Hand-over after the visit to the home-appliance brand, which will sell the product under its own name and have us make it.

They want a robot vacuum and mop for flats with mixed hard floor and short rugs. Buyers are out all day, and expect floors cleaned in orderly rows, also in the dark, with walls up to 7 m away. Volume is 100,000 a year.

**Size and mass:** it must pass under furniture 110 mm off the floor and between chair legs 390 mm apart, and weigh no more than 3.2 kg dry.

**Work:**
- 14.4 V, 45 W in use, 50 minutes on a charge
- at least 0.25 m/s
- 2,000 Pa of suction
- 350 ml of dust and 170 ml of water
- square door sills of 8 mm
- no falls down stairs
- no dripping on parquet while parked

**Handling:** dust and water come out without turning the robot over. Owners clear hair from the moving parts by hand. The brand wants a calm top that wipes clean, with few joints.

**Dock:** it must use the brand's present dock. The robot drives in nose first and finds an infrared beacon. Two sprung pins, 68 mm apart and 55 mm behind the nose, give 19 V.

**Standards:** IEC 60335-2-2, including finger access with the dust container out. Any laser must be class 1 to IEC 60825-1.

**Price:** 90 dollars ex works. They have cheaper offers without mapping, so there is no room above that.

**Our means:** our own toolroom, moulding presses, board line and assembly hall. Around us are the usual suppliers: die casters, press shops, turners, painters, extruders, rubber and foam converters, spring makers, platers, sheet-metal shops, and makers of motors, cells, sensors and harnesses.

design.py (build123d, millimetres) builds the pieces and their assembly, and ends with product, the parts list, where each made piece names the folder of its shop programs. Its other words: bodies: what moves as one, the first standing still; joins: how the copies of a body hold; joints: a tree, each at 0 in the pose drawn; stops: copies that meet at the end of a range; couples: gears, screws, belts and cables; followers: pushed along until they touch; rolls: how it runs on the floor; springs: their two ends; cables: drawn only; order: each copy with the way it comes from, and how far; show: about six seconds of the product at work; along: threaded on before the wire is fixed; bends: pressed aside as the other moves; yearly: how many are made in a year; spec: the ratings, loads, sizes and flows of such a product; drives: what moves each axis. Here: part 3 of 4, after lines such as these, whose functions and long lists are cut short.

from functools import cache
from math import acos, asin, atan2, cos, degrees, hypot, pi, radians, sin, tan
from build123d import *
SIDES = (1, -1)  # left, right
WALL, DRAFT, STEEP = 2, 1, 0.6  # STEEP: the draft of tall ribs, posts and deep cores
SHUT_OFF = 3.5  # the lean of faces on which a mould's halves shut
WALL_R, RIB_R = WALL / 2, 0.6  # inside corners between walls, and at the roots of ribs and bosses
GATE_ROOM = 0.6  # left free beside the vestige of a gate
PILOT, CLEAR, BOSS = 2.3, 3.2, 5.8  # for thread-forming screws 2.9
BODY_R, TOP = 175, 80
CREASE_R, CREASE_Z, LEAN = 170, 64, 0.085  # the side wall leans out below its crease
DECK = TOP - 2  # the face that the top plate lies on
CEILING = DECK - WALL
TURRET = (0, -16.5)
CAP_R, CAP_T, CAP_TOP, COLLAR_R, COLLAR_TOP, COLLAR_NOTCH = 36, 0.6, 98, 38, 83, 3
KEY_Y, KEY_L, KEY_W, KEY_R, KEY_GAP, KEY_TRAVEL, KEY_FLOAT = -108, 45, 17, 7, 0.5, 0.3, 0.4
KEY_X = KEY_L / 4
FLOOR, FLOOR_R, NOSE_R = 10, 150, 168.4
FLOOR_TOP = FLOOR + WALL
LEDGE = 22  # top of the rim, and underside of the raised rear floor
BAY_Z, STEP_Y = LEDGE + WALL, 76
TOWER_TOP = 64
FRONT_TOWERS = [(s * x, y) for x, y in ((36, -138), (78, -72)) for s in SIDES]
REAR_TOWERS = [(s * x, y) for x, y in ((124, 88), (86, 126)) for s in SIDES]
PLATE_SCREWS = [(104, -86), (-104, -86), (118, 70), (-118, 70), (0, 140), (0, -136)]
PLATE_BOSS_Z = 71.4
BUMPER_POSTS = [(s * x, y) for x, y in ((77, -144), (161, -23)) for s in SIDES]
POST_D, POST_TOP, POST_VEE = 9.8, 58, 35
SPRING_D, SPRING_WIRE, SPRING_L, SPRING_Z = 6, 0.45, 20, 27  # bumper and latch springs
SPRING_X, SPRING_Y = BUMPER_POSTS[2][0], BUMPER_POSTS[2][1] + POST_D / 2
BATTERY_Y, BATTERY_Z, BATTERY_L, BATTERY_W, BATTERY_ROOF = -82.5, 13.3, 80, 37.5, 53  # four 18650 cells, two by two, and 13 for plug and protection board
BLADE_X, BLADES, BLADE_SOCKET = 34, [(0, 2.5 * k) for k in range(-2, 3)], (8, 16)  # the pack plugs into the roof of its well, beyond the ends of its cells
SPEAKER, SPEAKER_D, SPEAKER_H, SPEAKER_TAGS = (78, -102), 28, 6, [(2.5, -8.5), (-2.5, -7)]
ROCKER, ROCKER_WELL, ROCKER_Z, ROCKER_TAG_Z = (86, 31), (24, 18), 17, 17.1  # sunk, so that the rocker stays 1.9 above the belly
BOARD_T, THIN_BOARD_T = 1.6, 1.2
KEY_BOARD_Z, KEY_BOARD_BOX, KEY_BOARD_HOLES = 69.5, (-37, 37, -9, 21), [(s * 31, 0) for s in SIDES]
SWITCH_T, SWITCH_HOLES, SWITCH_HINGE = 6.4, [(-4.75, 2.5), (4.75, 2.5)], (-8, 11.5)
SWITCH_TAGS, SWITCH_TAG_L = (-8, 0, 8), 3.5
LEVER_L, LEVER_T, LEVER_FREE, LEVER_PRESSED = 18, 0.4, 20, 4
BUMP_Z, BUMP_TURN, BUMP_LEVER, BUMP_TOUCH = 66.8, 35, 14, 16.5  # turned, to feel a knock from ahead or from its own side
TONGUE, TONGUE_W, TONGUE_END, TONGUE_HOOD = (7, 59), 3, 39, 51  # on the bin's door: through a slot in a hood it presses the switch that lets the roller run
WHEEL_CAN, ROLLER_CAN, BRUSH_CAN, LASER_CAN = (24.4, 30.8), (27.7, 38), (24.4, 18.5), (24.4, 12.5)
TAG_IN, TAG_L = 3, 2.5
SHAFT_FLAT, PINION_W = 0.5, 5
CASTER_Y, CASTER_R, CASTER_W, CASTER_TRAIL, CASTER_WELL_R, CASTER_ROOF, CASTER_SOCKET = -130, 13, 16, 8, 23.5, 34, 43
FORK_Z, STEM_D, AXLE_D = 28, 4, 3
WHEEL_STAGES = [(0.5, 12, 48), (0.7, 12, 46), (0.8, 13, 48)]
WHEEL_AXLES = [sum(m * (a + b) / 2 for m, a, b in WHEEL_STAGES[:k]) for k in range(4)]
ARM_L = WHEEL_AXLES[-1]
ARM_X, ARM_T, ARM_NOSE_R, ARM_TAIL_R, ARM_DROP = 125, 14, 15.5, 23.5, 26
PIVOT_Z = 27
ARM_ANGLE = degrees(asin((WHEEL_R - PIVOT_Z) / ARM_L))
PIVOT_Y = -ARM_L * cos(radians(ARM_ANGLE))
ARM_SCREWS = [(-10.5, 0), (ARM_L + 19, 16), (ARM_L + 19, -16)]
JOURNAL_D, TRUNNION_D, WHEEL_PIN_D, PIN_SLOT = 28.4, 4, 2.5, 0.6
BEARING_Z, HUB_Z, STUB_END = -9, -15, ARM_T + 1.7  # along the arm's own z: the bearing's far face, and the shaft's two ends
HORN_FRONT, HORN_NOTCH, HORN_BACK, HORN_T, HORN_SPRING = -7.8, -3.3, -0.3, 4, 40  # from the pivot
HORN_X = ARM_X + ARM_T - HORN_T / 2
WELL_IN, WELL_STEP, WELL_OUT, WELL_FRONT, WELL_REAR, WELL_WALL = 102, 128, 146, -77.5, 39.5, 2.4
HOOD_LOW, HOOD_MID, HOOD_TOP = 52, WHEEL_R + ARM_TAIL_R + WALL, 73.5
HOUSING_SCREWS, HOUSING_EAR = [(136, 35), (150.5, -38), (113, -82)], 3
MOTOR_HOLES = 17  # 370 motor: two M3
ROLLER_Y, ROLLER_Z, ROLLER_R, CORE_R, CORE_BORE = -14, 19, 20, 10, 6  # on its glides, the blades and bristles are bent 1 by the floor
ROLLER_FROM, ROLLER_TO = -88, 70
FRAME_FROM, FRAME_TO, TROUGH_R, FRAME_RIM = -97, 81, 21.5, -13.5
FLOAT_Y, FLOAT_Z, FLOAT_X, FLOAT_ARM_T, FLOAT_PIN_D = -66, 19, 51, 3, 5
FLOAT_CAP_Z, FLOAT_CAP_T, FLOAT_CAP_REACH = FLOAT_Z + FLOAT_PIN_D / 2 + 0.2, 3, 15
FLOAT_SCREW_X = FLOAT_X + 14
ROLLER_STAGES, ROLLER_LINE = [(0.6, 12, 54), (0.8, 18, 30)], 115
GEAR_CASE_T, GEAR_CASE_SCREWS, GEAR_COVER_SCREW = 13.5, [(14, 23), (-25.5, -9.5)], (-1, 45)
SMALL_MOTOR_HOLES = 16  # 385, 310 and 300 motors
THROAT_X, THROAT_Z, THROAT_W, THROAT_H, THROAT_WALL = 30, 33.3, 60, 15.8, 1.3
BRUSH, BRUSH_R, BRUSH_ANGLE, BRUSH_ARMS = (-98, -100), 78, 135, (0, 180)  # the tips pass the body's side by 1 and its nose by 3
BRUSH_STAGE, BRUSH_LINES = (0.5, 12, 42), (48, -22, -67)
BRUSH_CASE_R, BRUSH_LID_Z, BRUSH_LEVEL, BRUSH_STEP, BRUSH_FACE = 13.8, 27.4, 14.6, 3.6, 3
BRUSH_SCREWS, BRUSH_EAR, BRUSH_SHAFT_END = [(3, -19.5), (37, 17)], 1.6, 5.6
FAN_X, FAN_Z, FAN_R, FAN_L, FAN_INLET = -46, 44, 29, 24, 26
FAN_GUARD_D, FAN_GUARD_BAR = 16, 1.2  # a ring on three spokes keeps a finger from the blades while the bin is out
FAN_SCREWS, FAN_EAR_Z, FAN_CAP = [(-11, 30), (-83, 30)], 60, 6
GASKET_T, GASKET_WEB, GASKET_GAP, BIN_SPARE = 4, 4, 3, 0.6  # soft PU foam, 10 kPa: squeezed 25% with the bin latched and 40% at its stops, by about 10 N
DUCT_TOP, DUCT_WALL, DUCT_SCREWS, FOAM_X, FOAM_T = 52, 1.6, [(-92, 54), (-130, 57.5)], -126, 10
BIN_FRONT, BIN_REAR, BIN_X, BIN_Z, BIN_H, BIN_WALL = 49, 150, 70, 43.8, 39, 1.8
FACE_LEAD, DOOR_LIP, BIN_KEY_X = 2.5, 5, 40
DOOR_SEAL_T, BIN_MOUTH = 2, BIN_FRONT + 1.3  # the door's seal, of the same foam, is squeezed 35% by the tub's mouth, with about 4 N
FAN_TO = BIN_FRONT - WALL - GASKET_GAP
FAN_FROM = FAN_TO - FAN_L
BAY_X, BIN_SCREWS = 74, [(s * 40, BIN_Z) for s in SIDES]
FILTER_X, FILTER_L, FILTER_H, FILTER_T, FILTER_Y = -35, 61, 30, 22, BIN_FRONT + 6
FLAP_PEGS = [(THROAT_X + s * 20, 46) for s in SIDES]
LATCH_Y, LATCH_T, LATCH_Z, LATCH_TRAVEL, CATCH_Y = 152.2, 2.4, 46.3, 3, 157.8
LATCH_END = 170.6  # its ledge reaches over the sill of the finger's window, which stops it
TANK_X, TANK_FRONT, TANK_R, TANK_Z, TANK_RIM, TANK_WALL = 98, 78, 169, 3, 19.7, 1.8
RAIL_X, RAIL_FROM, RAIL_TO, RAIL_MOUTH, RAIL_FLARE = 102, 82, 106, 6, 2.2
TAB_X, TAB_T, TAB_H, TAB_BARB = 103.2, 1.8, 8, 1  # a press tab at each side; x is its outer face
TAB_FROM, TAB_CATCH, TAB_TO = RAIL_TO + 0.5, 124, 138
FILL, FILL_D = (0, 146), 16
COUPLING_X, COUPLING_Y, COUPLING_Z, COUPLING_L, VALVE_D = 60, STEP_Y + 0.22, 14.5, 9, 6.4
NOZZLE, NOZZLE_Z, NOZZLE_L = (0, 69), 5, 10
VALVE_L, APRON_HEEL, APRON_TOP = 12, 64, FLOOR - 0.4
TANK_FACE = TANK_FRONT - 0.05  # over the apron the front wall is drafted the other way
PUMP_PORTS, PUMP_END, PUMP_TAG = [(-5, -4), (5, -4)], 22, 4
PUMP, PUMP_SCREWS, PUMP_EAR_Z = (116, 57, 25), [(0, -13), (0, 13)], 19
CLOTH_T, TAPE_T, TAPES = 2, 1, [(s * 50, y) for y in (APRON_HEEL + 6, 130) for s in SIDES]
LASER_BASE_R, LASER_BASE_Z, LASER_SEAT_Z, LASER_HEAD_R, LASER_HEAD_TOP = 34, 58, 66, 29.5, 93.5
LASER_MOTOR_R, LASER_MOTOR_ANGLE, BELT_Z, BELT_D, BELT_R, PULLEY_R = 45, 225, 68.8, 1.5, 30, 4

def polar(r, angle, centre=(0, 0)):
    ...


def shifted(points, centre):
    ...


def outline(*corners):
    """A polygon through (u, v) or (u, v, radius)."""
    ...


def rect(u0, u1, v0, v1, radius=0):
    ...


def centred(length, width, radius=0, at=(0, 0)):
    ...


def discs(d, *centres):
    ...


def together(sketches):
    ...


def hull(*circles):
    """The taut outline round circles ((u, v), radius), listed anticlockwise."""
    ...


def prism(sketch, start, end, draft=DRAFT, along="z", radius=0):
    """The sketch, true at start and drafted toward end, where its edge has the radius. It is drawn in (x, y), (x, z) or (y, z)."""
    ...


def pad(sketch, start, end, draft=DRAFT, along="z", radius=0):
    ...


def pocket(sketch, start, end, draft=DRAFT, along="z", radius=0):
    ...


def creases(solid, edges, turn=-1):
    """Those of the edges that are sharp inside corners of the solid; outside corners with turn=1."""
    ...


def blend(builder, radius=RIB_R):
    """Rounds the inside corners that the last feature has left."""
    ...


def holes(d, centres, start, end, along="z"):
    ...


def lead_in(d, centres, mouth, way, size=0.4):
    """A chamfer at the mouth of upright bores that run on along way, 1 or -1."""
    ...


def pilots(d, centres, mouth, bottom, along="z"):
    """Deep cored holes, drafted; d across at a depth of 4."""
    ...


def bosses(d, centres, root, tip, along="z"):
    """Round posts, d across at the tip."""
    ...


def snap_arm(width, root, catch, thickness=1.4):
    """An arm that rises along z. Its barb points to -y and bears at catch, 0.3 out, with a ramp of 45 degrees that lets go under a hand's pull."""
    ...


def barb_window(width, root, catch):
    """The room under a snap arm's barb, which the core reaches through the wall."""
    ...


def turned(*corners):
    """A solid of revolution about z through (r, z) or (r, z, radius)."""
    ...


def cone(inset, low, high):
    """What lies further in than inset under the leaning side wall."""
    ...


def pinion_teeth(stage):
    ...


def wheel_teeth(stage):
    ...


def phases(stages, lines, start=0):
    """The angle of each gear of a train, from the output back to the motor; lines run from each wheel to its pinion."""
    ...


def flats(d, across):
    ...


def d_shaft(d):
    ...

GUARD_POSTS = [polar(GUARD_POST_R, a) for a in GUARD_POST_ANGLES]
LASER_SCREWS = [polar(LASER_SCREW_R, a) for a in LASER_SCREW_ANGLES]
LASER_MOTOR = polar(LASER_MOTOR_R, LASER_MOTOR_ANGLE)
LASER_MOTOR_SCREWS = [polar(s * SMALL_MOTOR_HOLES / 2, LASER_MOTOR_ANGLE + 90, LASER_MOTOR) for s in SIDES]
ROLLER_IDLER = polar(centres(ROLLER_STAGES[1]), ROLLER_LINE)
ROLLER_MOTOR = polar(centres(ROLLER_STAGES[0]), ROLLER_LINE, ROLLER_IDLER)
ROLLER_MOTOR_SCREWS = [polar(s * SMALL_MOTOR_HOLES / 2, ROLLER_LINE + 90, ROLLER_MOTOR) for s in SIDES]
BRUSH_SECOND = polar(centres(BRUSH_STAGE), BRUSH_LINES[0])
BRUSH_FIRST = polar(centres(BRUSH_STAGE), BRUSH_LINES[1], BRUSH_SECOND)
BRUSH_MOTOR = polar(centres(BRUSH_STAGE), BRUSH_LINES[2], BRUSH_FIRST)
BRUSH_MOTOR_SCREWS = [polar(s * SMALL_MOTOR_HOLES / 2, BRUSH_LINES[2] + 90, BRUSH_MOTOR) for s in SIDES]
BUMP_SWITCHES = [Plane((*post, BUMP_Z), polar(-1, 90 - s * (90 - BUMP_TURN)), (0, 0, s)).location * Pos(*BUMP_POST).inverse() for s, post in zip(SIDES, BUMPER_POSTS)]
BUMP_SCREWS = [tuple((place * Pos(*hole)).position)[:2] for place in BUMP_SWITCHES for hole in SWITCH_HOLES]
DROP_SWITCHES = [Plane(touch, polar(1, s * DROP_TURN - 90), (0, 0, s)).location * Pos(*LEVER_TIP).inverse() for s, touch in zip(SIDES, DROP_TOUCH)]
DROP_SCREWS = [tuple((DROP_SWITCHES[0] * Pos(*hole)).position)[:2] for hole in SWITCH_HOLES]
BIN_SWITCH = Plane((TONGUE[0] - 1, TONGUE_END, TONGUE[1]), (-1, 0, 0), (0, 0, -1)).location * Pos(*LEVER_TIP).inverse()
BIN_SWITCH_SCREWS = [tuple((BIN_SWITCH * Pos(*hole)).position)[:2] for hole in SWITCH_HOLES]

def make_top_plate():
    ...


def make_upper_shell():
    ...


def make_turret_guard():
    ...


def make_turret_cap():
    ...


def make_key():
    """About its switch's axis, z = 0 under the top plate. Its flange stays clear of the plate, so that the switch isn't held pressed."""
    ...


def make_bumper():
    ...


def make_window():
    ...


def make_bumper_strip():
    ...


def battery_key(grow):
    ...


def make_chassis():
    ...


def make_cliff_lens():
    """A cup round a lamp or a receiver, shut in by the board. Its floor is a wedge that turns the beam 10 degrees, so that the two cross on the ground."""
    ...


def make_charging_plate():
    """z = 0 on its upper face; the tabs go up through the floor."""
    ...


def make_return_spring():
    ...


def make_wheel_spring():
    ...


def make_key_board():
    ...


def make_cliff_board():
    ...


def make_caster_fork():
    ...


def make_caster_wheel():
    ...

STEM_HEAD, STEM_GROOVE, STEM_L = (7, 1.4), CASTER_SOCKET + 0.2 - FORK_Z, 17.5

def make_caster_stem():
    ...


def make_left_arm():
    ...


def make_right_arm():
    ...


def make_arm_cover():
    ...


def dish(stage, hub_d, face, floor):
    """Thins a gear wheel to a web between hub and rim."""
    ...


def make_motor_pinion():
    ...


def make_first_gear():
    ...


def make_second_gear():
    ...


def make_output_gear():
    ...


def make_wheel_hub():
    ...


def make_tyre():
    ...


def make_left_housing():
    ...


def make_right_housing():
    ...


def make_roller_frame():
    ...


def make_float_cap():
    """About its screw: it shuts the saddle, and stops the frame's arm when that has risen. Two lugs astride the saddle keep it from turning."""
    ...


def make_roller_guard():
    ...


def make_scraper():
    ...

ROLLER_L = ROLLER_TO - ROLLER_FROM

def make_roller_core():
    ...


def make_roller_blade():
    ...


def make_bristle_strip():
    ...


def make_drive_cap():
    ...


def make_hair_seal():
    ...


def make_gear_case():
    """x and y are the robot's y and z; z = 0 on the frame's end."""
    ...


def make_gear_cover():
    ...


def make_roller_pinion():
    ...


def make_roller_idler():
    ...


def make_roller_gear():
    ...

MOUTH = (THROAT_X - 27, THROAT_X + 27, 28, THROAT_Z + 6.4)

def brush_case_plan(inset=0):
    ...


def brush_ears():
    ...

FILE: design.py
def make_brush_case():
    floor = FLOOR_TOP + 1.6
    with BuildPart() as case:
        pad(brush_case_plan(), BRUSH_LID_Z, FLOOR_TOP)
        pad(brush_ears(), BRUSH_LID_Z, BRUSH_LID_Z - BRUSH_EAR, 0)
        pocket(brush_case_plan(1.6), BRUSH_LID_Z, floor, radius=0.8)
        pad(discs(11.5), floor, BRUSH_LEVEL - 0.1, 0)
        for pin, level in ((BRUSH_SECOND, 0), (BRUSH_FIRST, 1)):
            bosses(4.4, [pin], floor, BRUSH_LEVEL - 0.3 + level * BRUSH_STEP)
        bosses(3, [BRUSH_MOTOR], floor, BRUSH_LID_Z - 7.2)  # the pinion can't drop off its shaft
        holes(1.98, [BRUSH_SECOND, BRUSH_FIRST], FLOOR_TOP, BRUSH_LID_Z)
        holes(7.2, [(0, 0)], FLOOR_TOP, BRUSH_LEVEL)
        lead_in(7.2, [(0, 0)], BRUSH_LEVEL - 0.1, -1, 0.3)
        holes(CLEAR, BRUSH_SCREWS, FLOOR_TOP, BRUSH_LID_Z)
    return case.part


def make_brush_lid():
    top = BRUSH_LID_Z + WALL
    with BuildPart() as lid:
        pad(brush_case_plan() + brush_ears(), BRUSH_LID_Z, top, 0)
        for pin, level in ((BRUSH_SECOND, 1), (BRUSH_FIRST, 2)):
            bosses(4.2, [pin], BRUSH_LID_Z, BRUSH_LEVEL + BRUSH_FACE + 0.2 + level * BRUSH_STEP)
        pad(discs(7), BRUSH_LID_Z, BRUSH_LID_Z - 3, 0)
        holes(2, [BRUSH_SECOND, BRUSH_FIRST], FLOOR_TOP, top - 0.85)  # blind, to keep the pins in
        holes(3.6, [(0, 0)], FLOOR_TOP, top - 1)
        pad(discs(6), top, top + GATE_ROOM, 0)
        holes(2, [(0, 0)], top - 1, top - 1 + GATE_ROOM)  # for the shaft's gate
        holes(6.4, [BRUSH_MOTOR], BRUSH_LID_Z, top)
        holes(2.2, BRUSH_MOTOR_SCREWS, BRUSH_LID_Z, top)
        holes(CLEAR, BRUSH_SCREWS, BRUSH_LID_Z, top)
    return lid.part


def make_brush_gear():
    """z = 0 under the wheel."""
    with BuildPart() as gear:
        pad(wheel_teeth(BRUSH_STAGE), 0, BRUSH_FACE, 0)
        dish(BRUSH_STAGE, 7.4, BRUSH_FACE, 1.8)
        pad(pinion_teeth(BRUSH_STAGE), 0, -BRUSH_STEP - 0.2, 0)
        holes(2.1, [(0, 0)], -5, 5)
    return gear.part


def make_brush_shaft():
    top = BRUSH_LEVEL + BRUSH_FACE
    with BuildPart() as shaft:
        pad(wheel_teeth(BRUSH_STAGE), BRUSH_LEVEL, top, 0)
        pad(discs(7), BRUSH_LEVEL, FLOOR_TOP - 0.3, 0)
        pad(flats(6.8, 5), FLOOR_TOP - 0.3, BRUSH_SHAFT_END, STEEP)
        pad(discs(3.6), top, BRUSH_LID_Z + 0.8, STEEP)
        # Two barbed prongs snap through the hub's floor, and let go under a hand's pull
        seat = BRUSH_UNDER + 1.3
        barb = [(2.6, BRUSH_SHAFT_END + 0.5), (2.6, seat - 0.05), (2.9, seat - 0.35), (2.9, seat - 0.6), (2.4, seat - 1.1)]
        pad(outline(*barb, *[(-u, v) for u, v in barb[::-1]]), -1.7, 1.7, 0, "x")
        pocket(centred(8, 2.8), BRUSH_UNDER, FLOOR_TOP - 0.5, STEEP, radius=RIB_R)
    return shaft.part


BRUSH_ARM, BRUSH_UNDER = 30, BRUSH_SHAFT_END - 3
TUFT_FROM, TUFT_T, TUFT_DROOP, BRISTLE_R = 10, 1.8, 8, 0.36  # left straight, the tips would stand 3.6 lower than the floor lets them
TUFT_AXIS = Location((BRUSH_ARM, 0, BRUSH_UNDER + TUFT_T / 2), (0, TUFT_DROOP, 0))  # where it leaves the hub's arm


def under_tuft(plan, over):
    """An arm of this plan, from the hub's underside up to a slope that lies so far over the tuft's axis."""
    return prism(plan, BRUSH_UNDER, FLOOR, STEEP) & TUFT_AXIS * prism(centred(100, 20), -20, over, 0)


def tuft_grooves():
    return [under_tuft(rect(TUFT_FROM - 0.5, BRUSH_ARM + 1, -1.05, 1.05), TUFT_T / 2).rotate(Axis.Z, a) for a in BRUSH_ARMS]


def make_brush_hub():
    with BuildPart() as hub:
        pad(discs(21), BRUSH_UNDER, BRUSH_SHAFT_END, 0)
        add([under_tuft(rect(TUFT_FROM - 2, BRUSH_ARM, -2.5, 2.5, 1), TUFT_T / 2 + 1.3).rotate(Axis.Z, a) for a in BRUSH_ARMS])
        bosses(10.4, [(0, 0)], BRUSH_SHAFT_END, FLOOR_TOP - 0.5)
        pocket(flats(6.85, 5.05), FLOOR_TOP - 0.3, BRUSH_SHAFT_END, STEEP)
        pocket(discs(16), BRUSH_UNDER, BRUSH_UNDER + 1.3, 0)
        add(tuft_grooves(), mode=Mode.SUBTRACT)
        pocket(centred(3.6, 5.3), BRUSH_UNDER, BRUSH_SHAFT_END, 0)  # for the shaft's prongs
    return hub.part


def make_brush_tuft():
    """As the floor bends it."""
    with BuildPart() as tuft:
        add(TUFT_AXIS * prism(rect(TUFT_FROM - BRUSH_ARM, 2, -1, 1), -TUFT_T / 2, TUFT_T / 2, 0))
        for k in range(-2, 3):
            start, end = (TUFT_AXIS * Pos(1, 0.3 * k, 0.25 * (-1) ** k)).position, Vector(BRUSH_R, 1.5 * k, BRISTLE_R)
            way = Vector(1, (end.Y - start.Y) / (end.X - start.X), -tan(radians(TUFT_DROOP)))
            sweep(Plane(start, z_dir=way) * discs(2 * BRISTLE_R), Edge.make_tangent_arc(start, way, end))
    return tuft.part


# Air


def duct_envelope(inset=0):
    near, far, rear = FAN_X - FAN_R - 2, -WELL_IN + WALL_R + 0.3, STEP_Y - WALL - WALL_R - 0.1
    corners = [(near + 0.3 - inset, 17.4 + inset), (near + 0.3 - inset, rear - inset, 14 - inset), (-180, rear - inset), (-180, 42 + inset), (far + inset, 42 + inset, 2 + inset), (far + inset, 17.4 + inset, 3)]
    leaning = prism(rect(-2 * BODY_R, near - inset, -BODY_R, BODY_R), FLOOR_TOP, DUCT_TOP, SHUT_OFF)  # the wall of the inlet, where the mould's halves shut
    body = (prism(outline(*corners), FLOOR_TOP, DUCT_TOP - inset, STEEP) & leaning).solid()
    return body.fillet(DUCT_WALL / 2, [e for e in creases(body, body.edges(), 1) if e.center().Z > FLOOR_TOP + 1]) if inset else body


def under_duct():
    """The chassis's sloping edge, on which the duct's mouth stands."""
    return turned((FLOOR_R - 1, FLOOR_TOP), (220, FLOOR_TOP), (220, LEDGE + 0.1), (FLOOR_R + 9.1, LEDGE + 0.1))


def duct_inlet():
    return prism(rect(FAN_X - FAN_R - 7, FAN_X - FAN_R, FAN_FROM - 0.5, FAN_TO + 0.5), FLOOR_TOP, FLOOR_TOP + 25.3, STEEP)


def make_duct():
    with BuildPart() as duct:
        add(duct_envelope() & cone(WALL + 0.4, 0, TOP))
        add([duct_envelope(DUCT_WALL), duct_inlet(), under_duct()], mode=Mode.SUBTRACT)
        bosses(BOSS, FAN_SCREWS[1:], DUCT_TOP, FAN_EAR_Z)
        blend(duct, 0.4)
        holes(PILOT, FAN_SCREWS[1:], DUCT_TOP - 0.3, FAN_EAR_Z)
        holes(CLEAR, DUCT_SCREWS, DUCT_TOP - DUCT_WALL, DUCT_TOP)
    return duct.part


FOAM_W, FOAM_H = 28.2, 39


def make_exhaust_foam():
    with BuildPart() as foam:
        pad(centred(FOAM_W, FOAM_H, 1), 0, FOAM_T, 0)
    return foam.part


def make_fan_gasket():
    with BuildPart() as gasket:
        pad(discs(FAN_INLET + 2 * GASKET_WEB) - discs(FAN_INLET), 0, GASKET_T, 0)
    return gasket.part


def bin_section(inset=0, half=BIN_X):
    return centred(2 * (half - inset), BIN_H - 2 * inset, max(4 - inset, 1), (0, BIN_Z))


BIN_CATCH, BIN_CATCH_X, BIN_CATCH_W = BIN_FRONT + 13, BIN_X + 1.4, 22


def make_bin():
    top = BIN_Z + BIN_H / 2
    key = rect(BIN_KEY_X - 1.5, BIN_KEY_X + 1.5, top - 6, top + 1)  # this rib meets the filter's frame if the door is offered the wrong way up
    with BuildPart() as tub:
        pad(bin_section(), BIN_MOUTH, BIN_REAR, STEEP, "y")
        pad(centred(2 * BIN_CATCH_X + 0.2, BIN_CATCH_W, 0, (0, BIN_Z)), BIN_MOUTH, BIN_CATCH, STEEP, "y")
        pocket(bin_section(BIN_WALL), BIN_MOUTH, BIN_REAR - BIN_WALL, STEEP, "y", WALL_R)
        pocket(bin_section(BIN_WALL - 0.5), BIN_MOUTH, BIN_MOUTH + 1.2, 30, "y")  # leads the door's lip in
        add(prism(key, BIN_REAR - 1, BIN_FRONT + DOOR_LIP + 1, STEEP, "y") & prism(bin_section(1), BIN_MOUTH, BIN_REAR, STEEP, "y"))
        pad(together([rect(s * 11, s * 12.5, 40, 60) for s in SIDES]), BIN_REAR, LATCH_Y - 0.1, 0, "y")  # the latch slides on these
        holes(CLEAR, BIN_SCREWS, BIN_REAR - 3, BIN_REAR, "y")
    return tub.part


DOOR_CLIPS, DOOR_CLIP_W = [Plane((s * (BIN_CATCH_X + 0.3), 0, BIN_Z), (0, 0, s), (0, 1, 0)).location for s in SIDES], 11


def door_windows():
    return [place * barb_window(DOOR_CLIP_W, BIN_FRONT, BIN_CATCH + 0.05) for place in DOOR_CLIPS]


def make_bin_door():
    front = BIN_FRONT - WALL
    with BuildPart() as door:
        pad(bin_section(0, BAY_X - 0.6), front, BIN_FRONT, 0, "y")
        pad(bin_section(BIN_WALL + 0.15), BIN_FRONT, BIN_FRONT + DOOR_LIP - 1.5, STEEP, "y")
        blend(door, 0.4)
        pad(bin_section(BIN_WALL + 0.2), BIN_FRONT + DOOR_LIP - 1.5, BIN_FRONT + DOOR_LIP, 26, "y")
        pocket(bin_section(BIN_WALL + 1.5), BIN_FRONT + DOOR_LIP, BIN_FRONT, STEEP, "y", RIB_R)
        # Frame of the filter, with ribs that hold it off the outlet; the filter stands out far enough to be gripped
        at, mouth = (FILTER_X, BIN_Z), FILTER_Y + FILTER_T - 10
        pad(centred(FILTER_L + 3.4, FILTER_H + 3.4, 2.5, at), BIN_FRONT, mouth, STEEP, "y")
        pocket(centred(FILTER_L + 0.1, FILTER_H + 0.1, 1, at), mouth, BIN_FRONT, STEEP, "y", RIB_R)
        pad(together([centred(3, 1.4, 0, (FILTER_X + u * (FILTER_L / 2 - 1), BIN_Z + v * 10)) for u in SIDES for v in SIDES]), BIN_FRONT, FILTER_Y, STEEP, "y")
        holes(FAN_INLET, [(FAN_X, FAN_Z)], front, BIN_FRONT, "y")
        pocket(rect(*MOUTH[:2], 29.5, THROAT_Z + THROAT_H / 2, 2), front, BIN_FRONT, 0, "y")
        pad(discs(3.2, *FLAP_PEGS), BIN_FRONT, BIN_FRONT + 3, 0, "y")
        pad(centred(TONGUE_W, 5, 0, TONGUE), front, TONGUE_END, STEEP, "y")  # presses the bin's switch
        stops = [rect(u * (BIN_X + 0.3), u * (BIN_X + 2.3), BIN_Z + v * (BIN_CATCH_W / 2 - 3), BIN_Z + v * BIN_CATCH_W / 2) for u in SIDES for v in SIDES]
        pad(together(stops), BIN_FRONT, BIN_MOUTH, 0, "y")  # they set the seal's squeeze
        add(door_windows(), mode=Mode.SUBTRACT)
        add([place * snap_arm(DOOR_CLIP_W, BIN_FRONT, BIN_CATCH + 0.05, 1.65) for place in DOOR_CLIPS])
    return door.part


def door_seal_plan():
    return bin_section() - bin_section(BIN_WALL + 0.15)


def make_door_seal():
    with BuildPart() as seal:
        pad(door_seal_plan(), 0, DOOR_SEAL_T, 0)
    return seal.part


FLAP_BOX, FLAP_HOLE = (THROAT_X - 29.5, THROAT_X + 29.5, 28, 51), 3.3


def make_inlet_flap():
    with BuildPart() as flap:
        pad(rect(*FLAP_BOX, 2) - discs(FLAP_HOLE, *FLAP_PEGS), 0, 0.5, 0)
    return flap.part


def make_filter():
    pleats = 24
    step = (FILTER_L - 3) / (2 * pleats)
    zigzag = [(k * step - FILTER_L / 2 + 1.5, 1 if k % 2 else FILTER_T - 4) for k in range(2 * pleats + 1)]
    with BuildPart() as cartridge:
        pad(centred(FILTER_L, FILTER_H, 1) - centred(FILTER_L - 3, FILTER_H - 3), 0, FILTER_T, 0)
        pad(outline(*zigzag, *[(u, v + 3) for u, v in zigzag[::-1]]), -FILTER_H / 2 + 1, FILTER_H / 2 - 1, 0, "y")
    return cartridge.part


def face_openings():
    """The finger's window and the notch of the latch's teeth."""
    top = BIN_Z + BIN_H / 2
    return [prism(rect(-13, 13, LATCH_Z - LATCH_TRAVEL, 59, 2), 160, 180, 0, "y"), prism(rect(-7.8, 7.8, top - 3.5, top + 0.6), BIN_REAR, CATCH_Y + 0.1, SHUT_OFF, "y")]


def make_bin_face():
    top, bottom = BIN_Z + BIN_H / 2, BIN_Z - BIN_H / 2
    inside = cone(WALL - 0.5, 0, TOP)
    with BuildPart() as face:
        for end, draft in ((180, STEEP), (BIN_REAR, 29)):  # the bevel in front rides up on the chassis
            add(prism(bin_section(0, BAY_X - 0.6), BIN_REAR + FACE_LEAD, end, draft, "y") & cone(0, 0, TOP))
        add(prism(bin_section(WALL, BAY_X - 0.6), BIN_REAR, 180, STEEP, "y") & cone(WALL, 0, TOP), mode=Mode.SUBTRACT)
        blend(face, WALL_R)
        add(prism(discs(BOSS + 0.3, *BIN_SCREWS), 170, BIN_REAR, STEEP, "y") & inside)
        blend(face)
        pilots(PILOT, BIN_SCREWS, BIN_REAR, BIN_REAR + 15.5, "y")
        for s in SIDES:  # ears along the tub centre the bin in its doorway
            ear = outline(*[(s * x, y) for x, y in ((BIN_X - 0.8, BIN_REAR - 10), (BIN_X - 0.2, BIN_REAR - 10), (BAY_X - 0.8, BIN_REAR + FACE_LEAD), (BAY_X - 0.8, 160), (BIN_X - 0.6, 160))])
            add(prism(ear, 0, TOP, 0) & prism(centred(200, 2.2, 0, (0, BIN_Z)), 160, BIN_FRONT, STEEP, "y") & inside)
        # Guides of the latch and the pocket of its spring
        ribs = [(rect(s * x, s * (x + 1.7), bottom + 1, high), BIN_REAR + 0.8) for x, high in ((15.3, top - 1), (3.3, bottom + 8)) for s in SIDES]
        ribs += [(rect(-0.9, 0.9, bottom + 1, bottom + 8), LATCH_Y + LATCH_T / 2 + SPRING_D / 2 + 0.5)]
        for rib, end in ribs:
            add(prism(rib, 174, end, STEEP, "y") & inside)
            blend(face, 0.5)
        add([prism(rect(s * 13.6, s * 16.2, LATCH_Z - 5, top - 1), 174, LATCH_Y + LATCH_T + 0.2, STEEP, "y") & inside for s in SIDES])
        add(face_openings(), mode=Mode.SUBTRACT)
    return face.part


TOOTH_RAMP, TOOTH_X = [(CATCH_Y - 0.8, CREASE_Z + LATCH_TRAVEL - 0.5), (LATCH_Y, CREASE_Z - 0.3)], (3.5, 7)


def tooth_slab(side):
    return prism(rect(side * TOOTH_X[0], side * TOOTH_X[1], 0, TOP), LATCH_Y, CATCH_Y, SHUT_OFF, "y")


def make_bin_latch():
    shoulder, back = BIN_Z + BIN_H / 2 - WALL - 0.05, LATCH_Y + LATCH_T
    with BuildPart() as latch:
        pad(rect(-15, 15, LATCH_Z, shoulder) + rect(-1.8, 1.8, LATCH_Z - 4, LATCH_Z), LATCH_Y, back, 0, "y")
        pad(rect(-10.5, 10.5, LATCH_Z, LATCH_Z + 2.6, 0.8), back, LATCH_END, STEEP, "y")  # the finger presses here
        tooth = outline((LATCH_Y, shoulder - 3), (back, shoulder - 3), (CATCH_Y - 0.1, shoulder - 2), (CATCH_Y - 0.1, TOOTH_RAMP[0][1]), *TOOTH_RAMP)
        add([prism(tooth, -15, 15, 0, "x") & tooth_slab(s) for s in SIDES])  # two teeth, with a lead-in of 30 degrees
    return latch.part


# Water


def tank_plan(inset=0):
    with BuildSketch() as plan:
        add(discs(2 * (TANK_R - inset)) & rect(-TANK_X + inset, TANK_X - inset, TANK_FRONT + inset, 200))
        fillet(plan.vertices(), 6 - inset)
    return plan.sketch


WEEP = TANK_Z + TANK_WALL


def tank_tab(side):
    """A springy arm with a square catch and a ribbed pad: the tank is pinched by the two pads to draw it out."""
    inner, barb = TAB_X - TAB_T, TAB_X + TAB_BARB
    corners = [(TANK_X - 1, TAB_FROM), (TAB_X, TAB_FROM, 2), (TAB_X, TAB_CATCH - 4.5), (barb, TAB_CATCH - 1.5), (barb, TAB_CATCH), (TAB_X, TAB_CATCH),
               (TAB_X, TAB_TO), (inner, TAB_TO), (inner, TAB_FROM + 2.4, 1), (TANK_X - 1, TAB_FROM + 2.4)]
    return outline(*[(side * x, *rest) for x, *rest in corners]) + discs(1.4, *[(side * TAB_X, TAB_TO - 1.2 - 2.6 * k) for k in range(3)])


APRON_NOSE = [(APRON_HEEL - 6, APRON_TOP - 1.4), (APRON_HEEL - 4.8, APRON_TOP), (APRON_HEEL + 0.6, WEEP, 3)]


def over_apron():
    """The room over the apron, between sides that lean for the mould's shut-off."""
    half, spread = TANK_X - 7.2, (TANK_RIM - TANK_Z) * tan(radians(SHUT_OFF))
    return prism(outline((-half, TANK_Z), (half, TANK_Z), (half + spread, TANK_RIM), (-half - spread, TANK_RIM)), 0, TANK_FRONT + 1, 0, "y")


def make_tank():
    """Its apron is a ski: it carries the cloth's front edge under the nozzle, and rides up on sills."""
    back = TANK_FRONT + 1
    ski = outline((back, TANK_Z), (APRON_HEEL, TANK_Z), *APRON_NOSE, (TANK_FACE - 0.16, WEEP, WALL_R), (TANK_FACE, TANK_RIM), (back, TANK_RIM))
    with BuildPart() as tank:
        pad(tank_plan(), TANK_RIM, TANK_Z)
        add(prism(ski, -TANK_X, TANK_X, 0, "x") & over_apron())
        pocket(rect(-4, 4, 0, NOZZLE[1] + 4, 3), APRON_TOP + 1, TANK_Z - 1)
        pad(together([tank_tab(s) for s in SIDES]), TANK_RIM, TANK_RIM - TAB_H, STEEP)
        blend(tank)
        pocket(tank_plan(TANK_WALL), TANK_RIM, WEEP, radius=WALL_R)
        pad(together([centred(1.6, 44, 0.7, (x, 116)) for x in (-35, 35)]), WEEP, TANK_RIM, STEEP)  # baffles
        blend(tank)
        holes(VALVE_D, [(COUPLING_X, COUPLING_Z)], TANK_FRONT - 1, TANK_FRONT + 3, "y")
    return tank.part


def filler(r):
    """Plan of the sunk filler, with room for a fingertip under the plug's tab."""
    return hull((FILL, r), ((FILL[0] + 17, FILL[1]), r - 4))


def make_tank_lid():
    """The runners float in the rails, so the tank's weight presses the cloth on the floor."""
    top, edge, tip = TANK_RIM + TANK_WALL, RAIL_X - 0.3, TANK_FRONT + 6
    with BuildPart() as lid:
        pad(tank_plan(), TANK_RIM, top, 0)
        for s in SIDES:  # runners, pointed and bevelled to find the rails
            runner = [(TANK_X - 1, tip), (TANK_X + 0.4, tip), (edge, tip + 5), (edge, RAIL_TO), (TANK_X - 1, RAIL_TO)]
            pad(outline(*[(s * x, y) for x, y in runner]), TANK_RIM, top, 0)
            pocket(outline((tip, TANK_RIM), (tip + 4, TANK_RIM), (tip, TANK_RIM + 1.1)), s * TANK_X, s * RAIL_X, 0, "x")
        pad(tank_plan(TANK_WALL + 0.15) - tank_plan(TANK_WALL + 1.4), TANK_RIM, TANK_RIM - 1, 0)
        # Sunk filler
        pad(filler(FILL_D / 2 + 3 + TANK_WALL), TANK_RIM, TANK_RIM - TANK_WALL, 0)
        pocket(filler(FILL_D / 2 + 3), top, TANK_RIM, 0)
        holes(FILL_D, [FILL], TANK_Z, top)
    return lid.part


def make_tank_plug():
    """z = 0 under its flange."""
    r = FILL_D / 2
    with BuildPart() as plug:
        add(turned((0.5, 0), (r - 1.6, 0), (r - 1.6, -3.6), (r - 0.2, -3.6), (r + 0.7, -2.2), (r + 0.3, -1.8), (r + 0.3, 0), (r + 2.6, 0), (r + 2.6, 1.6), (0.5, 1.6)))  # vented
        pad(rect(r, r + 9, -4, 4, 2), 0, 1.6, 0)
    return plug.part


def cloth_plan():
    with BuildSketch() as plan:
        add(discs(2 * TANK_R + 4) & rect(-TANK_X - 2, TANK_X + 2, APRON_HEEL, 200))
        fillet(plan.vertices(), 8)
    return plan.sketch


def make_cloth():
    with BuildPart() as cloth:
        pad(cloth_plan(), 0, CLOTH_T, 0)
    return cloth.part


# Bought parts


def screw(d, length, head_d, head_h, point=0.0):
    """A pan head with a cross recess; z = 0 under the head."""
    tip = (0.1 * d, -length) if point else (0.38 * d, -length)
    with BuildPart() as solid:
        add(turned((0, -length), tip, (d / 2, -length + (point or 0.12 * d)), (d / 2, 0), (head_d / 2, 0), (head_d / 2, head_h, 0.4 * head_h), (0, head_h)))
        pocket(centred(0.55 * head_d, 0.13 * head_d) + centred(0.13 * head_d, 0.55 * head_d), head_h, 0.45 * head_h, 0)
    return solid.part


@cache
def make_tapping_screw(d, length):
    return screw(d, length, *{2.9: (5.5, 2.4), 2.2: (4.2, 1.8)}[d], point=0.8 * d)


@cache
def make_machine_screw(d, length):
    return screw(d, length, *{3: (5.6, 2.4), 2.5: (5, 2.1), 2: (4, 1.6)}[d])


@cache
def make_dowel(d, length):
    with BuildPart() as dowel:
        pad(discs(d), 0, length, 0)
        chamfer(dowel.edges().filter_by(GeomType.CIRCLE), 0.1 * d)
    return dowel.part


def make_bearing_ring(bore, outside, width, outer):
    race = (outside - bore) / 3.08
    with BuildPart() as ring:
        pad(discs(outside) - discs(bore + race + 0.2) if outer else discs(bore + race) - discs(bore), 0, width, 0)
    return ring.part


def make_clip():
    with BuildPart() as clip:
        pad(discs(7) - discs(3.2) - outline((0, -1.3), (4, -2), (4, 2), (0, 1.3)), 0, 0.6, 0)
    return clip.part

def make_motor(d, length, boss_d, shaft_d, spacing, thread, encoder=False):
    """A brushed motor's can; z = 0 at its face, and its two tapped holes lie on y."""
    with BuildPart() as can:
        add(turned((0, -length), (d / 2, -length, 0.6), (d / 2, 0, 0.8), (boss_d / 2, 0), (boss_d / 2, 1.6), (0, 1.6)))
        holes(thread, [(0, s * spacing / 2) for s in SIDES], -3.5, 0)
        pad(together([centred(2, 0.5, 0, (0, s * (d / 2 - TAG_IN))) for s in SIDES]), -length, -length - TAG_L, 0)
        if encoder:
            pad(discs(d - 0.4), -length - 1, -length - 2.6, 0)
            pad(together([centred(3, 2, 0, polar(9.5, a)) for a in (45, 135)]), -length - 2.6, -length - 5.5, 0)  # Hall sensors
        holes(shaft_d + 0.1, [(0, 0)], -length - 3, 2)
    return can.part


def make_rotor(length, shaft_d, reach, magnet=False, pulley=False):
    shoulder = reach if pulley else reach - PINION_W - 0.8
    with BuildPart() as rotor:
        pad(discs(shaft_d), -length - (6 if magnet else 0), shoulder, 0)
        if not pulley:
            pad(d_shaft(shaft_d), shoulder, reach, 0)
        if magnet:
            pad(discs(14), -length - 3.4, -length - 6, 0)
        if pulley:
            z = BELT_Z - LASER_SEAT_Z + 3
            pad(discs(2 * PULLEY_R + 0.6), z - 1.8, z + 1.8, 0)
            add(Pos(0, 0, z) * Solid.make_torus(PULLEY_R, BELT_D / 2), mode=Mode.SUBTRACT)
    return rotor.part


def make_switch():
    with BuildPart() as switch:
        pad(rect(-10, 10, 0, 10, 0.6) - discs(2.4, *SWITCH_HOLES), -SWITCH_T / 2, SWITCH_T / 2, 0)
        for s in SIDES:
            pad(centred(2.8, 3.2, 0.8, (SWITCH_HINGE[0], SWITCH_HINGE[1] - 0.4)) - discs(1.3, SWITCH_HINGE), s * 2.2, s * SWITCH_T / 2, 0)
        pad(together([rect(u - 0.25, u + 0.25, -SWITCH_TAG_L, 0) for u in SWITCH_TAGS]), -1.4, 1.4, 0)
    return switch.part


def make_switch_lever():
    with BuildPart() as lever:
        pad(rect(0, LEVER_L, -LEVER_T / 2, LEVER_T / 2), -2, 2, 0)
        pad(discs(1.2), -SWITCH_T / 2, SWITCH_T / 2, 0)
    return lever.part


def make_tact_switch():
    with BuildPart() as switch:
        pad(centred(6, 6, 0.4), 0, 3.5, 0)
        holes(3.6, [(0, 0)], 3.2, 3.5)
        holes(4.6, [(0, 0)], 2.8 - KEY_TRAVEL, 3.2)
    return switch.part


def make_tact_stem():
    with BuildPart() as stem:
        pad(discs(3.5), 2.8, DECK - 0.4 - KEY_BOARD_Z - BOARD_T, 0)
        pad(discs(4.4), 2.8, 3.2, 0)
    return stem.part


def make_rocker():
    with BuildPart() as rocker:
        pad(centred(21, 15), 0, 2, 0)
        pad(centred(19, 12.7), 0, -11, 0)
        pad(outline((-8.3, 2), (8.3, 2), (8.3, 5.1), (0, 3.1), (-8.3, 3.1)), -5, 5, 0, "y")
        pad(together([centred(0.8, 4.8, 0, (s * 3.5, 0)) for s in SIDES]), -11, -ROCKER_TAG_Z, 0)
    return rocker.part


def make_battery():
    cell = BATTERY_W / 4
    with BuildPart() as pack:
        pad(centred(BATTERY_W, BATTERY_W, cell, (0, BATTERY_W / 2)), -BATTERY_L / 2, BATTERY_L / 2, 0, "x")
        fillet(pack.faces().filter_by(Axis.X).edges(), 1)
        pocket(centred(BLADE_SOCKET[0] + 2, BLADE_SOCKET[1] + 4, 0, (BLADE_X, 0)), BATTERY_W, BATTERY_W - 1.5, 0)
        pocket(together([centred(5.4, 0.6, 0, c) for c in shifted(BLADES, (BLADE_X, 0))]), BATTERY_W, BATTERY_W - 8, 0)
        pocket(battery_key(0.8), 0, BATTERY_W, 0)
    return pack.part


def make_battery_socket():
    """z = 0 under the roof of the well; two blades to each pole and one for the thermistor."""
    width, half = BLADE_SOCKET[0], BLADE_SOCKET[1] / 2
    side = [(half + 1.5, -1.2), (half + 1.5, 0), (half, 0), (half, WALL + 0.1), (half + 0.4, WALL + 0.1), (half + 0.4, WALL + 0.5), (half - 0.3, WALL + 3)]
    with BuildPart() as socket:
        pad(outline(*side, *[(-u, v) for u, v in side[::-1]]), -width / 2, width / 2, 0, "x")
        pad(together([centred(5, 0.6, 0, c) for c in BLADES]), -1.2, -7, 0)
    return socket.part


def make_speaker():
    r = SPEAKER_D / 2
    with BuildPart() as speaker:
        add(turned((0, 1.5), (r - 2, 0.8), (r - 2, 0), (r, 0), (r, 3), (r - 5, 4), (6, 4), (6, SPEAKER_H), (0, SPEAKER_H)))
        pad(together([centred(1.6, 0.5, 0, c) for c in SPEAKER_TAGS]), 3, SPEAKER_H, 0)
    return speaker.part


def make_fan():
    """A blower about its axis; y runs from the motor to the inlet."""
    low, mouth = FLOOR_TOP + 0.3 - FAN_Z, -FAN_R - 5
    spoke = rect(-FAN_GUARD_BAR / 2, FAN_GUARD_BAR / 2, 0, FAN_INLET)
    guard = discs(FAN_GUARD_D + 2 * FAN_GUARD_BAR) - discs(FAN_GUARD_D) + [spoke.rotate(Axis.Z, 120 * k) for k in range(3)]
    with BuildPart() as fan:
        pad(discs(2 * FAN_R) + rect(mouth, 0, low, low + 24.6), FAN_FROM, FAN_TO, 0, "y")
        pad(discs(31), FAN_FROM, FAN_FROM - FAN_CAP, 3, "y")
        for x, y in FAN_SCREWS:
            pad(hull(((x - FAN_X, y), 3.8), (((x - FAN_X) / 2, y), 6)), FAN_EAR_Z - FAN_Z, FAN_EAR_Z - FAN_Z + WALL, 0)
        holes(CLEAR, shifted(FAN_SCREWS, (-FAN_X, 0)), 0, 10)
        pocket(discs(2 * FAN_R - 3) + rect(mouth, 0, low + 1.5, low + 23.1), FAN_FROM + 1.5, FAN_TO - 1.5, 0, "y")
        pocket(discs(FAN_INLET) - guard, FAN_TO - 2, FAN_TO, 0, "y")
        holes(3.1, [(0, 0)], FAN_FROM - 4, FAN_FROM + 2, "y")
    return fan.part


def make_impeller():
    blade = outline((11, -0.5), (18, 3), (22.5, 8.5), (21.8, 9.2), (17.4, 3.9), (10.7, 0.5))
    with BuildPart() as impeller:
        pad(discs(49), FAN_FROM + 4, FAN_FROM + 5.5, 0, "y")
        pad(together([blade.rotate(Axis.Z, 40 * k) for k in range(9)]), FAN_FROM + 5.5, FAN_TO - 3, 0, "y")
        pad(discs(14), FAN_FROM + 5.5, FAN_FROM + 13, 25, "y")
        pad(discs(3), FAN_FROM - 4, FAN_FROM + 4, 0, "y")
    return impeller.part


def make_pump():
    """About its axis; the head and its two barbs point to -x."""
    ear = PUMP_EAR_Z - PUMP[2]
    with BuildPart() as pump:
        pad(discs(19), -16, -2, 0, "x")
        pad(discs(15.5), -2, PUMP_END, 0, "x")
        pad(together([centred(0.5, 2, 0, (s * PUMP_TAG, 0)) for s in SIDES]), PUMP_END, PUMP_END + TAG_L, 0, "x")
        pad(discs(3, *PUMP_PORTS), -16, -PUMP_END, 0, "x")
        pad(hull((PUMP_SCREWS[0], 3.4), (PUMP_SCREWS[1], 3.4)), ear, ear + 1.6, 0)
        holes(CLEAR, PUMP_SCREWS, ear, 0)
        holes(1.6, PUMP_PORTS, -PUMP_END, -14, "x")
    return pump.part


def make_coupling():
    """z = 0 under its flange; the barb points to -z."""
    with BuildPart() as coupling:
        add(turned((0.9, -COUPLING_L), (1.2, -COUPLING_L), (1.7, -6), (1.4, -6), (1.4, -4), (2.55, -2.6), (2.55, -2.25), (2.2, -2.25), (2.2, 0), (3.5, 0), (3.5, 0.7), (2, 0.7), (2, 6), (1.4, 7), (0.9, 7)))
    return coupling.part


def make_tank_valve():
    """z = 0 on the tank's outer face. The coupling holds it open; its barb takes the pick-up hose."""
    r = VALVE_D / 2
    with BuildPart() as valve:
        add(turned((2.1, -0.9), (r + 1.1, -0.9), (r + 1.1, 0), (r + 0.15, 0), (r + 0.15, 2), (r + 0.5, 2.2), (r - 0.2, 4.5), (r - 0.2, 8), (1.5, 8.5), (1.5, VALVE_L), (0.9, VALVE_L), (0.9, 7), (1.75, 6), (1.75, 0)))
    return valve.part


def make_nozzle():
    """z = 0 on the floor's upper face."""
    with BuildPart() as nozzle:
        pad(discs(7), 0, NOZZLE_Z + 3, 0)
        add(turned((0, 0), (2, 0), (2, -2.1), (2.35, -2.1), (2.35, -2.5), (1.6, -4), (1.6, -6), (0, -6)))
        pad(discs(3, (0, NOZZLE_Z)), 0, NOZZLE_L, 0, "x")
        holes(1.6, [(0, 0)], -6, NOZZLE_Z + 1)
        holes(1.6, [(0, NOZZLE_Z)], 0, NOZZLE_L, "x")
    return nozzle.part


def make_hook_tape():
    with BuildPart() as tape:
        pad(centred(80, 12, 2), 0, TAPE_T, 0)
    return tape.part


def make_laser_base():
    with BuildPart() as base:
        pad(discs(2 * LASER_BASE_R), LASER_BASE_Z, LASER_SEAT_Z, 0)
        pad(hull(((0, 0), 30), (LASER_MOTOR, 14)), LASER_SEAT_Z - 3, LASER_SEAT_Z, 0)
        pad(together([hull(((0, 0), 8), (c, 3.8)) for c in LASER_SCREWS]), LASER_SEAT_Z - WALL, LASER_SEAT_Z, 0)
        holes(25, [LASER_MOTOR], LASER_BASE_Z, LASER_SEAT_Z - 3)
        pad(discs(25) - discs(17), LASER_SEAT_Z, LASER_SEAT_Z + 7, 0)  # carries the head's bearing and the supply coil
        holes(CLEAR, LASER_SCREWS, LASER_BASE_Z, LASER_SEAT_Z)
        holes(9, [LASER_MOTOR], LASER_BASE_Z, LASER_SEAT_Z)
        holes(2.2, LASER_MOTOR_SCREWS, LASER_BASE_Z, LASER_SEAT_Z)
    return base.part


def make_laser_head():
    low, eye = LASER_SEAT_Z + 0.3, 88.5
    with BuildPart() as head:
        add(turned((12.6, low), (BELT_R + 0.3, low), (BELT_R + 0.3, BELT_Z + 2), (LASER_HEAD_R, BELT_Z + 2), (LASER_HEAD_R, LASER_HEAD_TOP, 1.5), (0, LASER_HEAD_TOP), (0, LASER_SEAT_Z + 7), (12.6, LASER_SEAT_Z + 7)))
        add(Pos(0, 0, BELT_Z) * Solid.make_torus(BELT_R, BELT_D / 2), mode=Mode.SUBTRACT)
        holes(7, [(-12, eye)], 20, 35, "y")  # receiver
        holes(5, [(13, eye)], 20, 35, "y")  # laser
    return head.part


def make_laser_belt():
    path = hull(((0, 0), BELT_R), (LASER_MOTOR, PULLEY_R)).wire()
    with BuildPart() as belt:
        sweep(Plane(path @ 0, z_dir=path % 0) * discs(BELT_D), path)
    return belt.part


# Where the copies stand


def facing(origin, z_dir, x_dir):
    return Plane(origin, x_dir, z_dir).location


def along_x(x, y, z, turn=0, way=1):
    return facing((x, y, z), (way, 0, 0), (0, way, 0)) * Rot(0, 0, turn * way)


def along_y(x, y, z):
    return facing((x, y, z), (0, 1, 0), (1, 0, 0))


def upright(point, z, turn=0):
    return Location((*point[:2], z), (0, 0, turn))


def inverted(point, z, turn=0):
    return upright(point, z, turn) * Rot(180, 0, 0)


ARMS = [facing((s * ARM_X, PIVOT_Y, PIVOT_Z), (s, 0, 0), (0, cos(radians(ARM_ANGLE)), sin(radians(ARM_ANGLE)))) for s in SIDES]
WHEEL_TURNS = phases(WHEEL_STAGES, (180, 180, 180))[::-1]
ROLLER_TURNS = phases(ROLLER_STAGES, (ROLLER_LINE, ROLLER_LINE), 45)
BRUSH_TURNS = phases([BRUSH_STAGE] * 3, BRUSH_LINES, BRUSH_ANGLE)
FRAME, GEARBOX, BRUSH_BOX, LASER = Location((0, ROLLER_Y, ROLLER_Z)), along_x(FRAME_TO, ROLLER_Y, ROLLER_Z), upright(BRUSH, 0), upright(TURRET, 0)
IDLE_END, BLOCK = along_x(ROLLER_FROM, ROLLER_Y, ROLLER_Z, 45, -1), along_x(FRAME_FROM + 4.3, ROLLER_Y, ROLLER_Z, 0, -1)
DRIVE_END = along_x(ROLLER_TO, ROLLER_Y, ROLLER_Z, 45)
ROLLER_MOTOR_AT, ROLLER_ROTOR_AT = [GEARBOX * upright(ROLLER_MOTOR, 0, turn) for turn in (ROLLER_LINE, ROLLER_TURNS[2])]
BRUSH_MOTOR_AT, BRUSH_ROTOR_AT = [BRUSH_BOX * inverted(BRUSH_MOTOR, BRUSH_LID_Z + WALL, turn) for turn in (BRUSH_LINES[2], BRUSH_TURNS[3])]
LASER_MOTOR_AT = LASER * upright(LASER_MOTOR, LASER_SEAT_Z - 3, LASER_MOTOR_ANGLE)
CASTER = upright((0, CASTER_Y), 0)
LEVERS = [place * upright(SWITCH_HINGE, 0, angle) for places, angle in ((DROP_SWITCHES, LEVER_PRESSED), (BUMP_SWITCHES, BUMP_LEVER), ([BIN_SWITCH], LEVER_PRESSED)) for place in places]
KEYS = [(s * KEY_X, KEY_Y) for s in SIDES]
LATCH_SPRING = (0, LATCH_Y + LATCH_T / 2, LATCH_Z - SPRING_L)
WHEEL_SPRINGS = [(s * HORN_X, PIVOT_Y + HORN_NOTCH, PIVOT_Z + HORN_SPRING) for s in SIDES]
BUMPER_SPRINGS = [(s * SPRING_X, SPRING_Y, SPRING_Z) for s in SIDES]


def on_axle(arm, k, z=0):
    return arm * upright((WHEEL_AXLES[k], 0), z, WHEEL_TURNS[k])


if __name__ == "__main__":
    short, usual, long_screw = (make_tapping_screw(2.9, n) for n in (8, 9.5, 22))
    tiny, small, slim = (make_tapping_screw(2.2, n) for n in (6.5, 9.5, 13))
    key, pinion_12, first_gear, second_gear, output_gear = make_key(), make_motor_pinion(), make_first_gear(), make_second_gear(), make_output_gear()
    arm_cover, hub, tyre, wheel_spring, return_spring = make_arm_cover(), make_wheel_hub(), make_tyre(), make_wheel_spring(), make_return_spring()
    lens, cliff_board, contact, float_cap, blade, bristles = make_cliff_lens(), make_cliff_board(), make_charging_plate(), make_float_cap(), make_roller_blade(), make_bristle_strip()
    seal, brush_gear, tuft, switch, lever, tape = make_hair_seal(), make_brush_gear(), make_brush_tuft(), make_switch(), make_switch_lever(), make_hook_tape()
    wheel_motor, wheel_rotor = make_motor(*WHEEL_CAN, 6.4, 2, MOTOR_HOLES, 3, True), make_rotor(WHEEL_CAN[1], 2, 8.5, magnet=True)
    assembly = Compound(children=[
        Location() * make_chassis(),  # Chassis-1
        Location() * make_upper_shell(),  # Upper shell-1
        Location() * make_top_plate(),  # Top plate-1
        *[inverted(p, PLATE_BOSS_Z - 1.6) * short for p in PLATE_SCREWS],  # Plate screw
        *[inverted(p, TOWER_TOP - WALL) * usual for p in FRONT_TOWERS + REAR_TOWERS],  # Shell screw
        LASER * make_turret_guard(),  # Turret guard-1
        upright(TURRET, CAP_TOP - CAP_T) * make_turret_cap(),  # Turret cap-1
        *[LASER * inverted(p, CEILING) * small for p in GUARD_POSTS],  # Guard screw
        LASER * make_laser_base(),  # Laser base-1
        LASER * make_laser_head(),  # Laser head-1
        LASER_MOTOR_AT * make_motor(*LASER_CAN, 6.2, 2, SMALL_MOTOR_HOLES, 2),  # Laser motor-1
        LASER_MOTOR_AT * make_rotor(LASER_CAN[1], 2, 8, pulley=True),  # Laser rotor-1
        upright(TURRET, BELT_Z) * make_laser_belt(),  # Laser belt-1
        *[LASER * upright(p, LASER_SEAT_Z) * make_machine_screw(2, 6) for p in LASER_MOTOR_SCREWS],  # Laser motor screw
        *[LASER * inverted(p, LASER_SEAT_Z - WALL) * usual for p in LASER_SCREWS],  # Laser screw
        *[upright(p, DECK, turn) * key for p, turn in zip(KEYS, (0, 180))],  # Key
        *[upright(p, KEY_BOARD_Z + BOARD_T) * make_tact_switch() for p in KEYS],  # Key switch
        *[upright(p, KEY_BOARD_Z + BOARD_T) * make_tact_stem() for p in KEYS],  # Key stem
        upright((0, KEY_Y), KEY_BOARD_Z) * make_key_board(),  # Key board-1
        *[inverted(p, KEY_BOARD_Z) * short for p in shifted(KEY_BOARD_HOLES, (0, KEY_Y))],  # Key board screw
        Location() * make_bumper(),  # Bumper-1
        Location() * make_window(),  # Window-1
        Location() * make_bumper_strip(),  # Bumper strip-1
        *[inverted(p, POST_TOP - WALL) * usual for p in BUMPER_POSTS],  # Bumper screw
        *[along_y(*p) * return_spring for p in BUMPER_SPRINGS],  # Return spring
        Location(LATCH_SPRING) * return_spring,  # Return spring-3
        *[place * switch for place in DROP_SWITCHES + BUMP_SWITCHES + [BIN_SWITCH]],  # Microswitch
        *[place * lever for place in LEVERS],  # Switch lever
        *[upright((s * x, y), HOOD_LOW + SWITCH_T) * slim for s in SIDES for x, y in DROP_SCREWS],  # Switch screw
        *[inverted(p, BUMP_Z - SWITCH_T / 2) * slim for p in BUMP_SCREWS],  # Switch screw
        *[inverted(p, TONGUE[1] - SWITCH_T / 2) * slim for p in BIN_SWITCH_SCREWS],  # Switch screw
        ARMS[0] * make_left_arm(),  # Left arm-1
        ARMS[1] * make_right_arm(),  # Right arm-1
        *[arm * arm_cover for arm in ARMS],  # Arm cover
        *[arm * upright(p, ARM_T + WALL) * small for arm in ARMS for p in ARM_SCREWS],  # Arm screw
        *[arm * Pos(0, 0, 10.8) * make_dowel(TRUNNION_D, 12) for arm in ARMS],  # Trunnion
        *[arm * wheel_motor for arm in ARMS],  # Wheel motor
        *[on_axle(arm, 0) * wheel_rotor for arm in ARMS],  # Wheel rotor
        *[arm * Pos(0, s * MOTOR_HOLES / 2, WALL) * make_machine_screw(3, 5) for arm in ARMS for s in SIDES],  # Wheel motor screw
        *[on_axle(arm, 0, 2.8) * pinion_12 for arm in ARMS],  # Motor pinion
        BRUSH_ROTOR_AT * Pos(0, 0, 3.6) * pinion_12,  # Motor pinion-3
        *[on_axle(arm, k, 1) * make_dowel(WHEEL_PIN_D, 14) for arm in ARMS for k in (1, 2)],  # Gear pin
        GEARBOX * upright(ROLLER_IDLER, 1) * make_dowel(WHEEL_PIN_D, 14),  # Gear pin-5
        *[on_axle(arm, 1) * first_gear for arm in ARMS],  # First gear
        *[on_axle(arm, 2) * second_gear for arm in ARMS],  # Second gear
        *[on_axle(arm, 3) * output_gear for arm in ARMS],  # Output gear
        *[on_axle(arm, 3, BEARING_Z) * make_bearing_ring(8, 16, 5, True) for arm in ARMS],  # Wheel bearing outer
        *[on_axle(arm, 3, BEARING_Z) * make_bearing_ring(8, 16, 5, False) for arm in ARMS],  # Wheel bearing inner
        *[on_axle(arm, 3) * hub for arm in ARMS],  # Wheel hub
        *[on_axle(arm, 3) * tyre for arm in ARMS],  # Tyre
        *[arm * inverted((ARM_L, 0), HUB_Z - 1.7) * usual for arm in ARMS],  # Hub screw
        Location() * make_left_housing(),  # Left housing-1
        Location() * make_right_housing(),  # Right housing-1
        *[upright((s * x, y), PIVOT_Z + HOUSING_EAR) * usual for s in SIDES for x, y in HOUSING_SCREWS],  # Housing screw
        *[along_y(*p) * wheel_spring for p in WHEEL_SPRINGS],  # Wheel spring
        CASTER * make_caster_fork(),  # Caster fork-1
        CASTER * Pos(0, 0, FORK_Z) * make_caster_stem(),  # Caster stem-1
        CASTER * Pos(0, 0, FORK_Z + STEM_GROOVE) * make_clip(),  # Caster clip-1
        CASTER * along_x(0, CASTER_TRAIL, CASTER_R) * make_caster_wheel(),  # Caster wheel-1
        CASTER * along_x(-12, CASTER_TRAIL, CASTER_R) * make_dowel(AXLE_D, 24),  # Caster axle-1
        FRAME * make_roller_frame(),  # Roller frame-1
        FRAME * make_roller_guard(),  # Roller guard-1
        FRAME * Pos(0, 0, FRAME_RIM - WALL) * make_scraper(),  # Scraper-1
        *[upright((s * FLOAT_SCREW_X, FLOAT_Y), FLOAT_CAP_Z, 90 - 90 * s) * float_cap for s in SIDES],  # Float cap
        *[upright((s * FLOAT_SCREW_X, FLOAT_Y), FLOAT_CAP_Z + FLOAT_CAP_T) * usual for s in SIDES],  # Float screw
        GEARBOX * make_gear_case(),  # Gear case-1
        GEARBOX * make_gear_cover(),  # Gear cover-1
        *[GEARBOX * upright(p, GEAR_CASE_T + WALL) * long_screw for p in GEAR_CASE_SCREWS],  # Gear case screw
        GEARBOX * upright(GEAR_COVER_SCREW, GEAR_CASE_T + WALL) * usual,  # Gear cover screw-1
        ROLLER_MOTOR_AT * make_motor(*ROLLER_CAN, 10, 2.3, SMALL_MOTOR_HOLES, 2.5),  # Roller motor-1
        ROLLER_ROTOR_AT * make_rotor(ROLLER_CAN[1], 2.3, 13),  # Roller rotor-1
        *[GEARBOX * upright(p, WALL) * make_machine_screw(2.5, 5) for p in ROLLER_MOTOR_SCREWS],  # Roller motor screw
        ROLLER_ROTOR_AT * Pos(0, 0, 7.9) * make_roller_pinion(),  # Roller pinion-1
        GEARBOX * upright(ROLLER_IDLER, 0, ROLLER_TURNS[1]) * make_roller_idler(),  # Roller idler-1
        GEARBOX * upright((0, 0), 0, ROLLER_TURNS[0]) * make_roller_gear(),  # Roller gear-1
        GEARBOX * Pos(0, 0, -4) * make_bearing_ring(12, 21, 5, True),  # Drive bearing outer-1
        GEARBOX * Pos(0, 0, -4) * make_bearing_ring(12, 21, 5, False),  # Drive bearing inner-1
        DRIVE_END * Pos(0, 0, -ROLLER_L) * make_roller_core(),  # Roller core-1
        *[DRIVE_END * upright((0, 0), -ROLLER_L, turn) * blade for turn in (0, 180)],  # Roller blade
        *[DRIVE_END * upright((0, 0), -ROLLER_L, turn) * bristles for turn in (90, 270)],  # Bristle strip
        DRIVE_END * make_drive_cap(),  # Drive cap-1
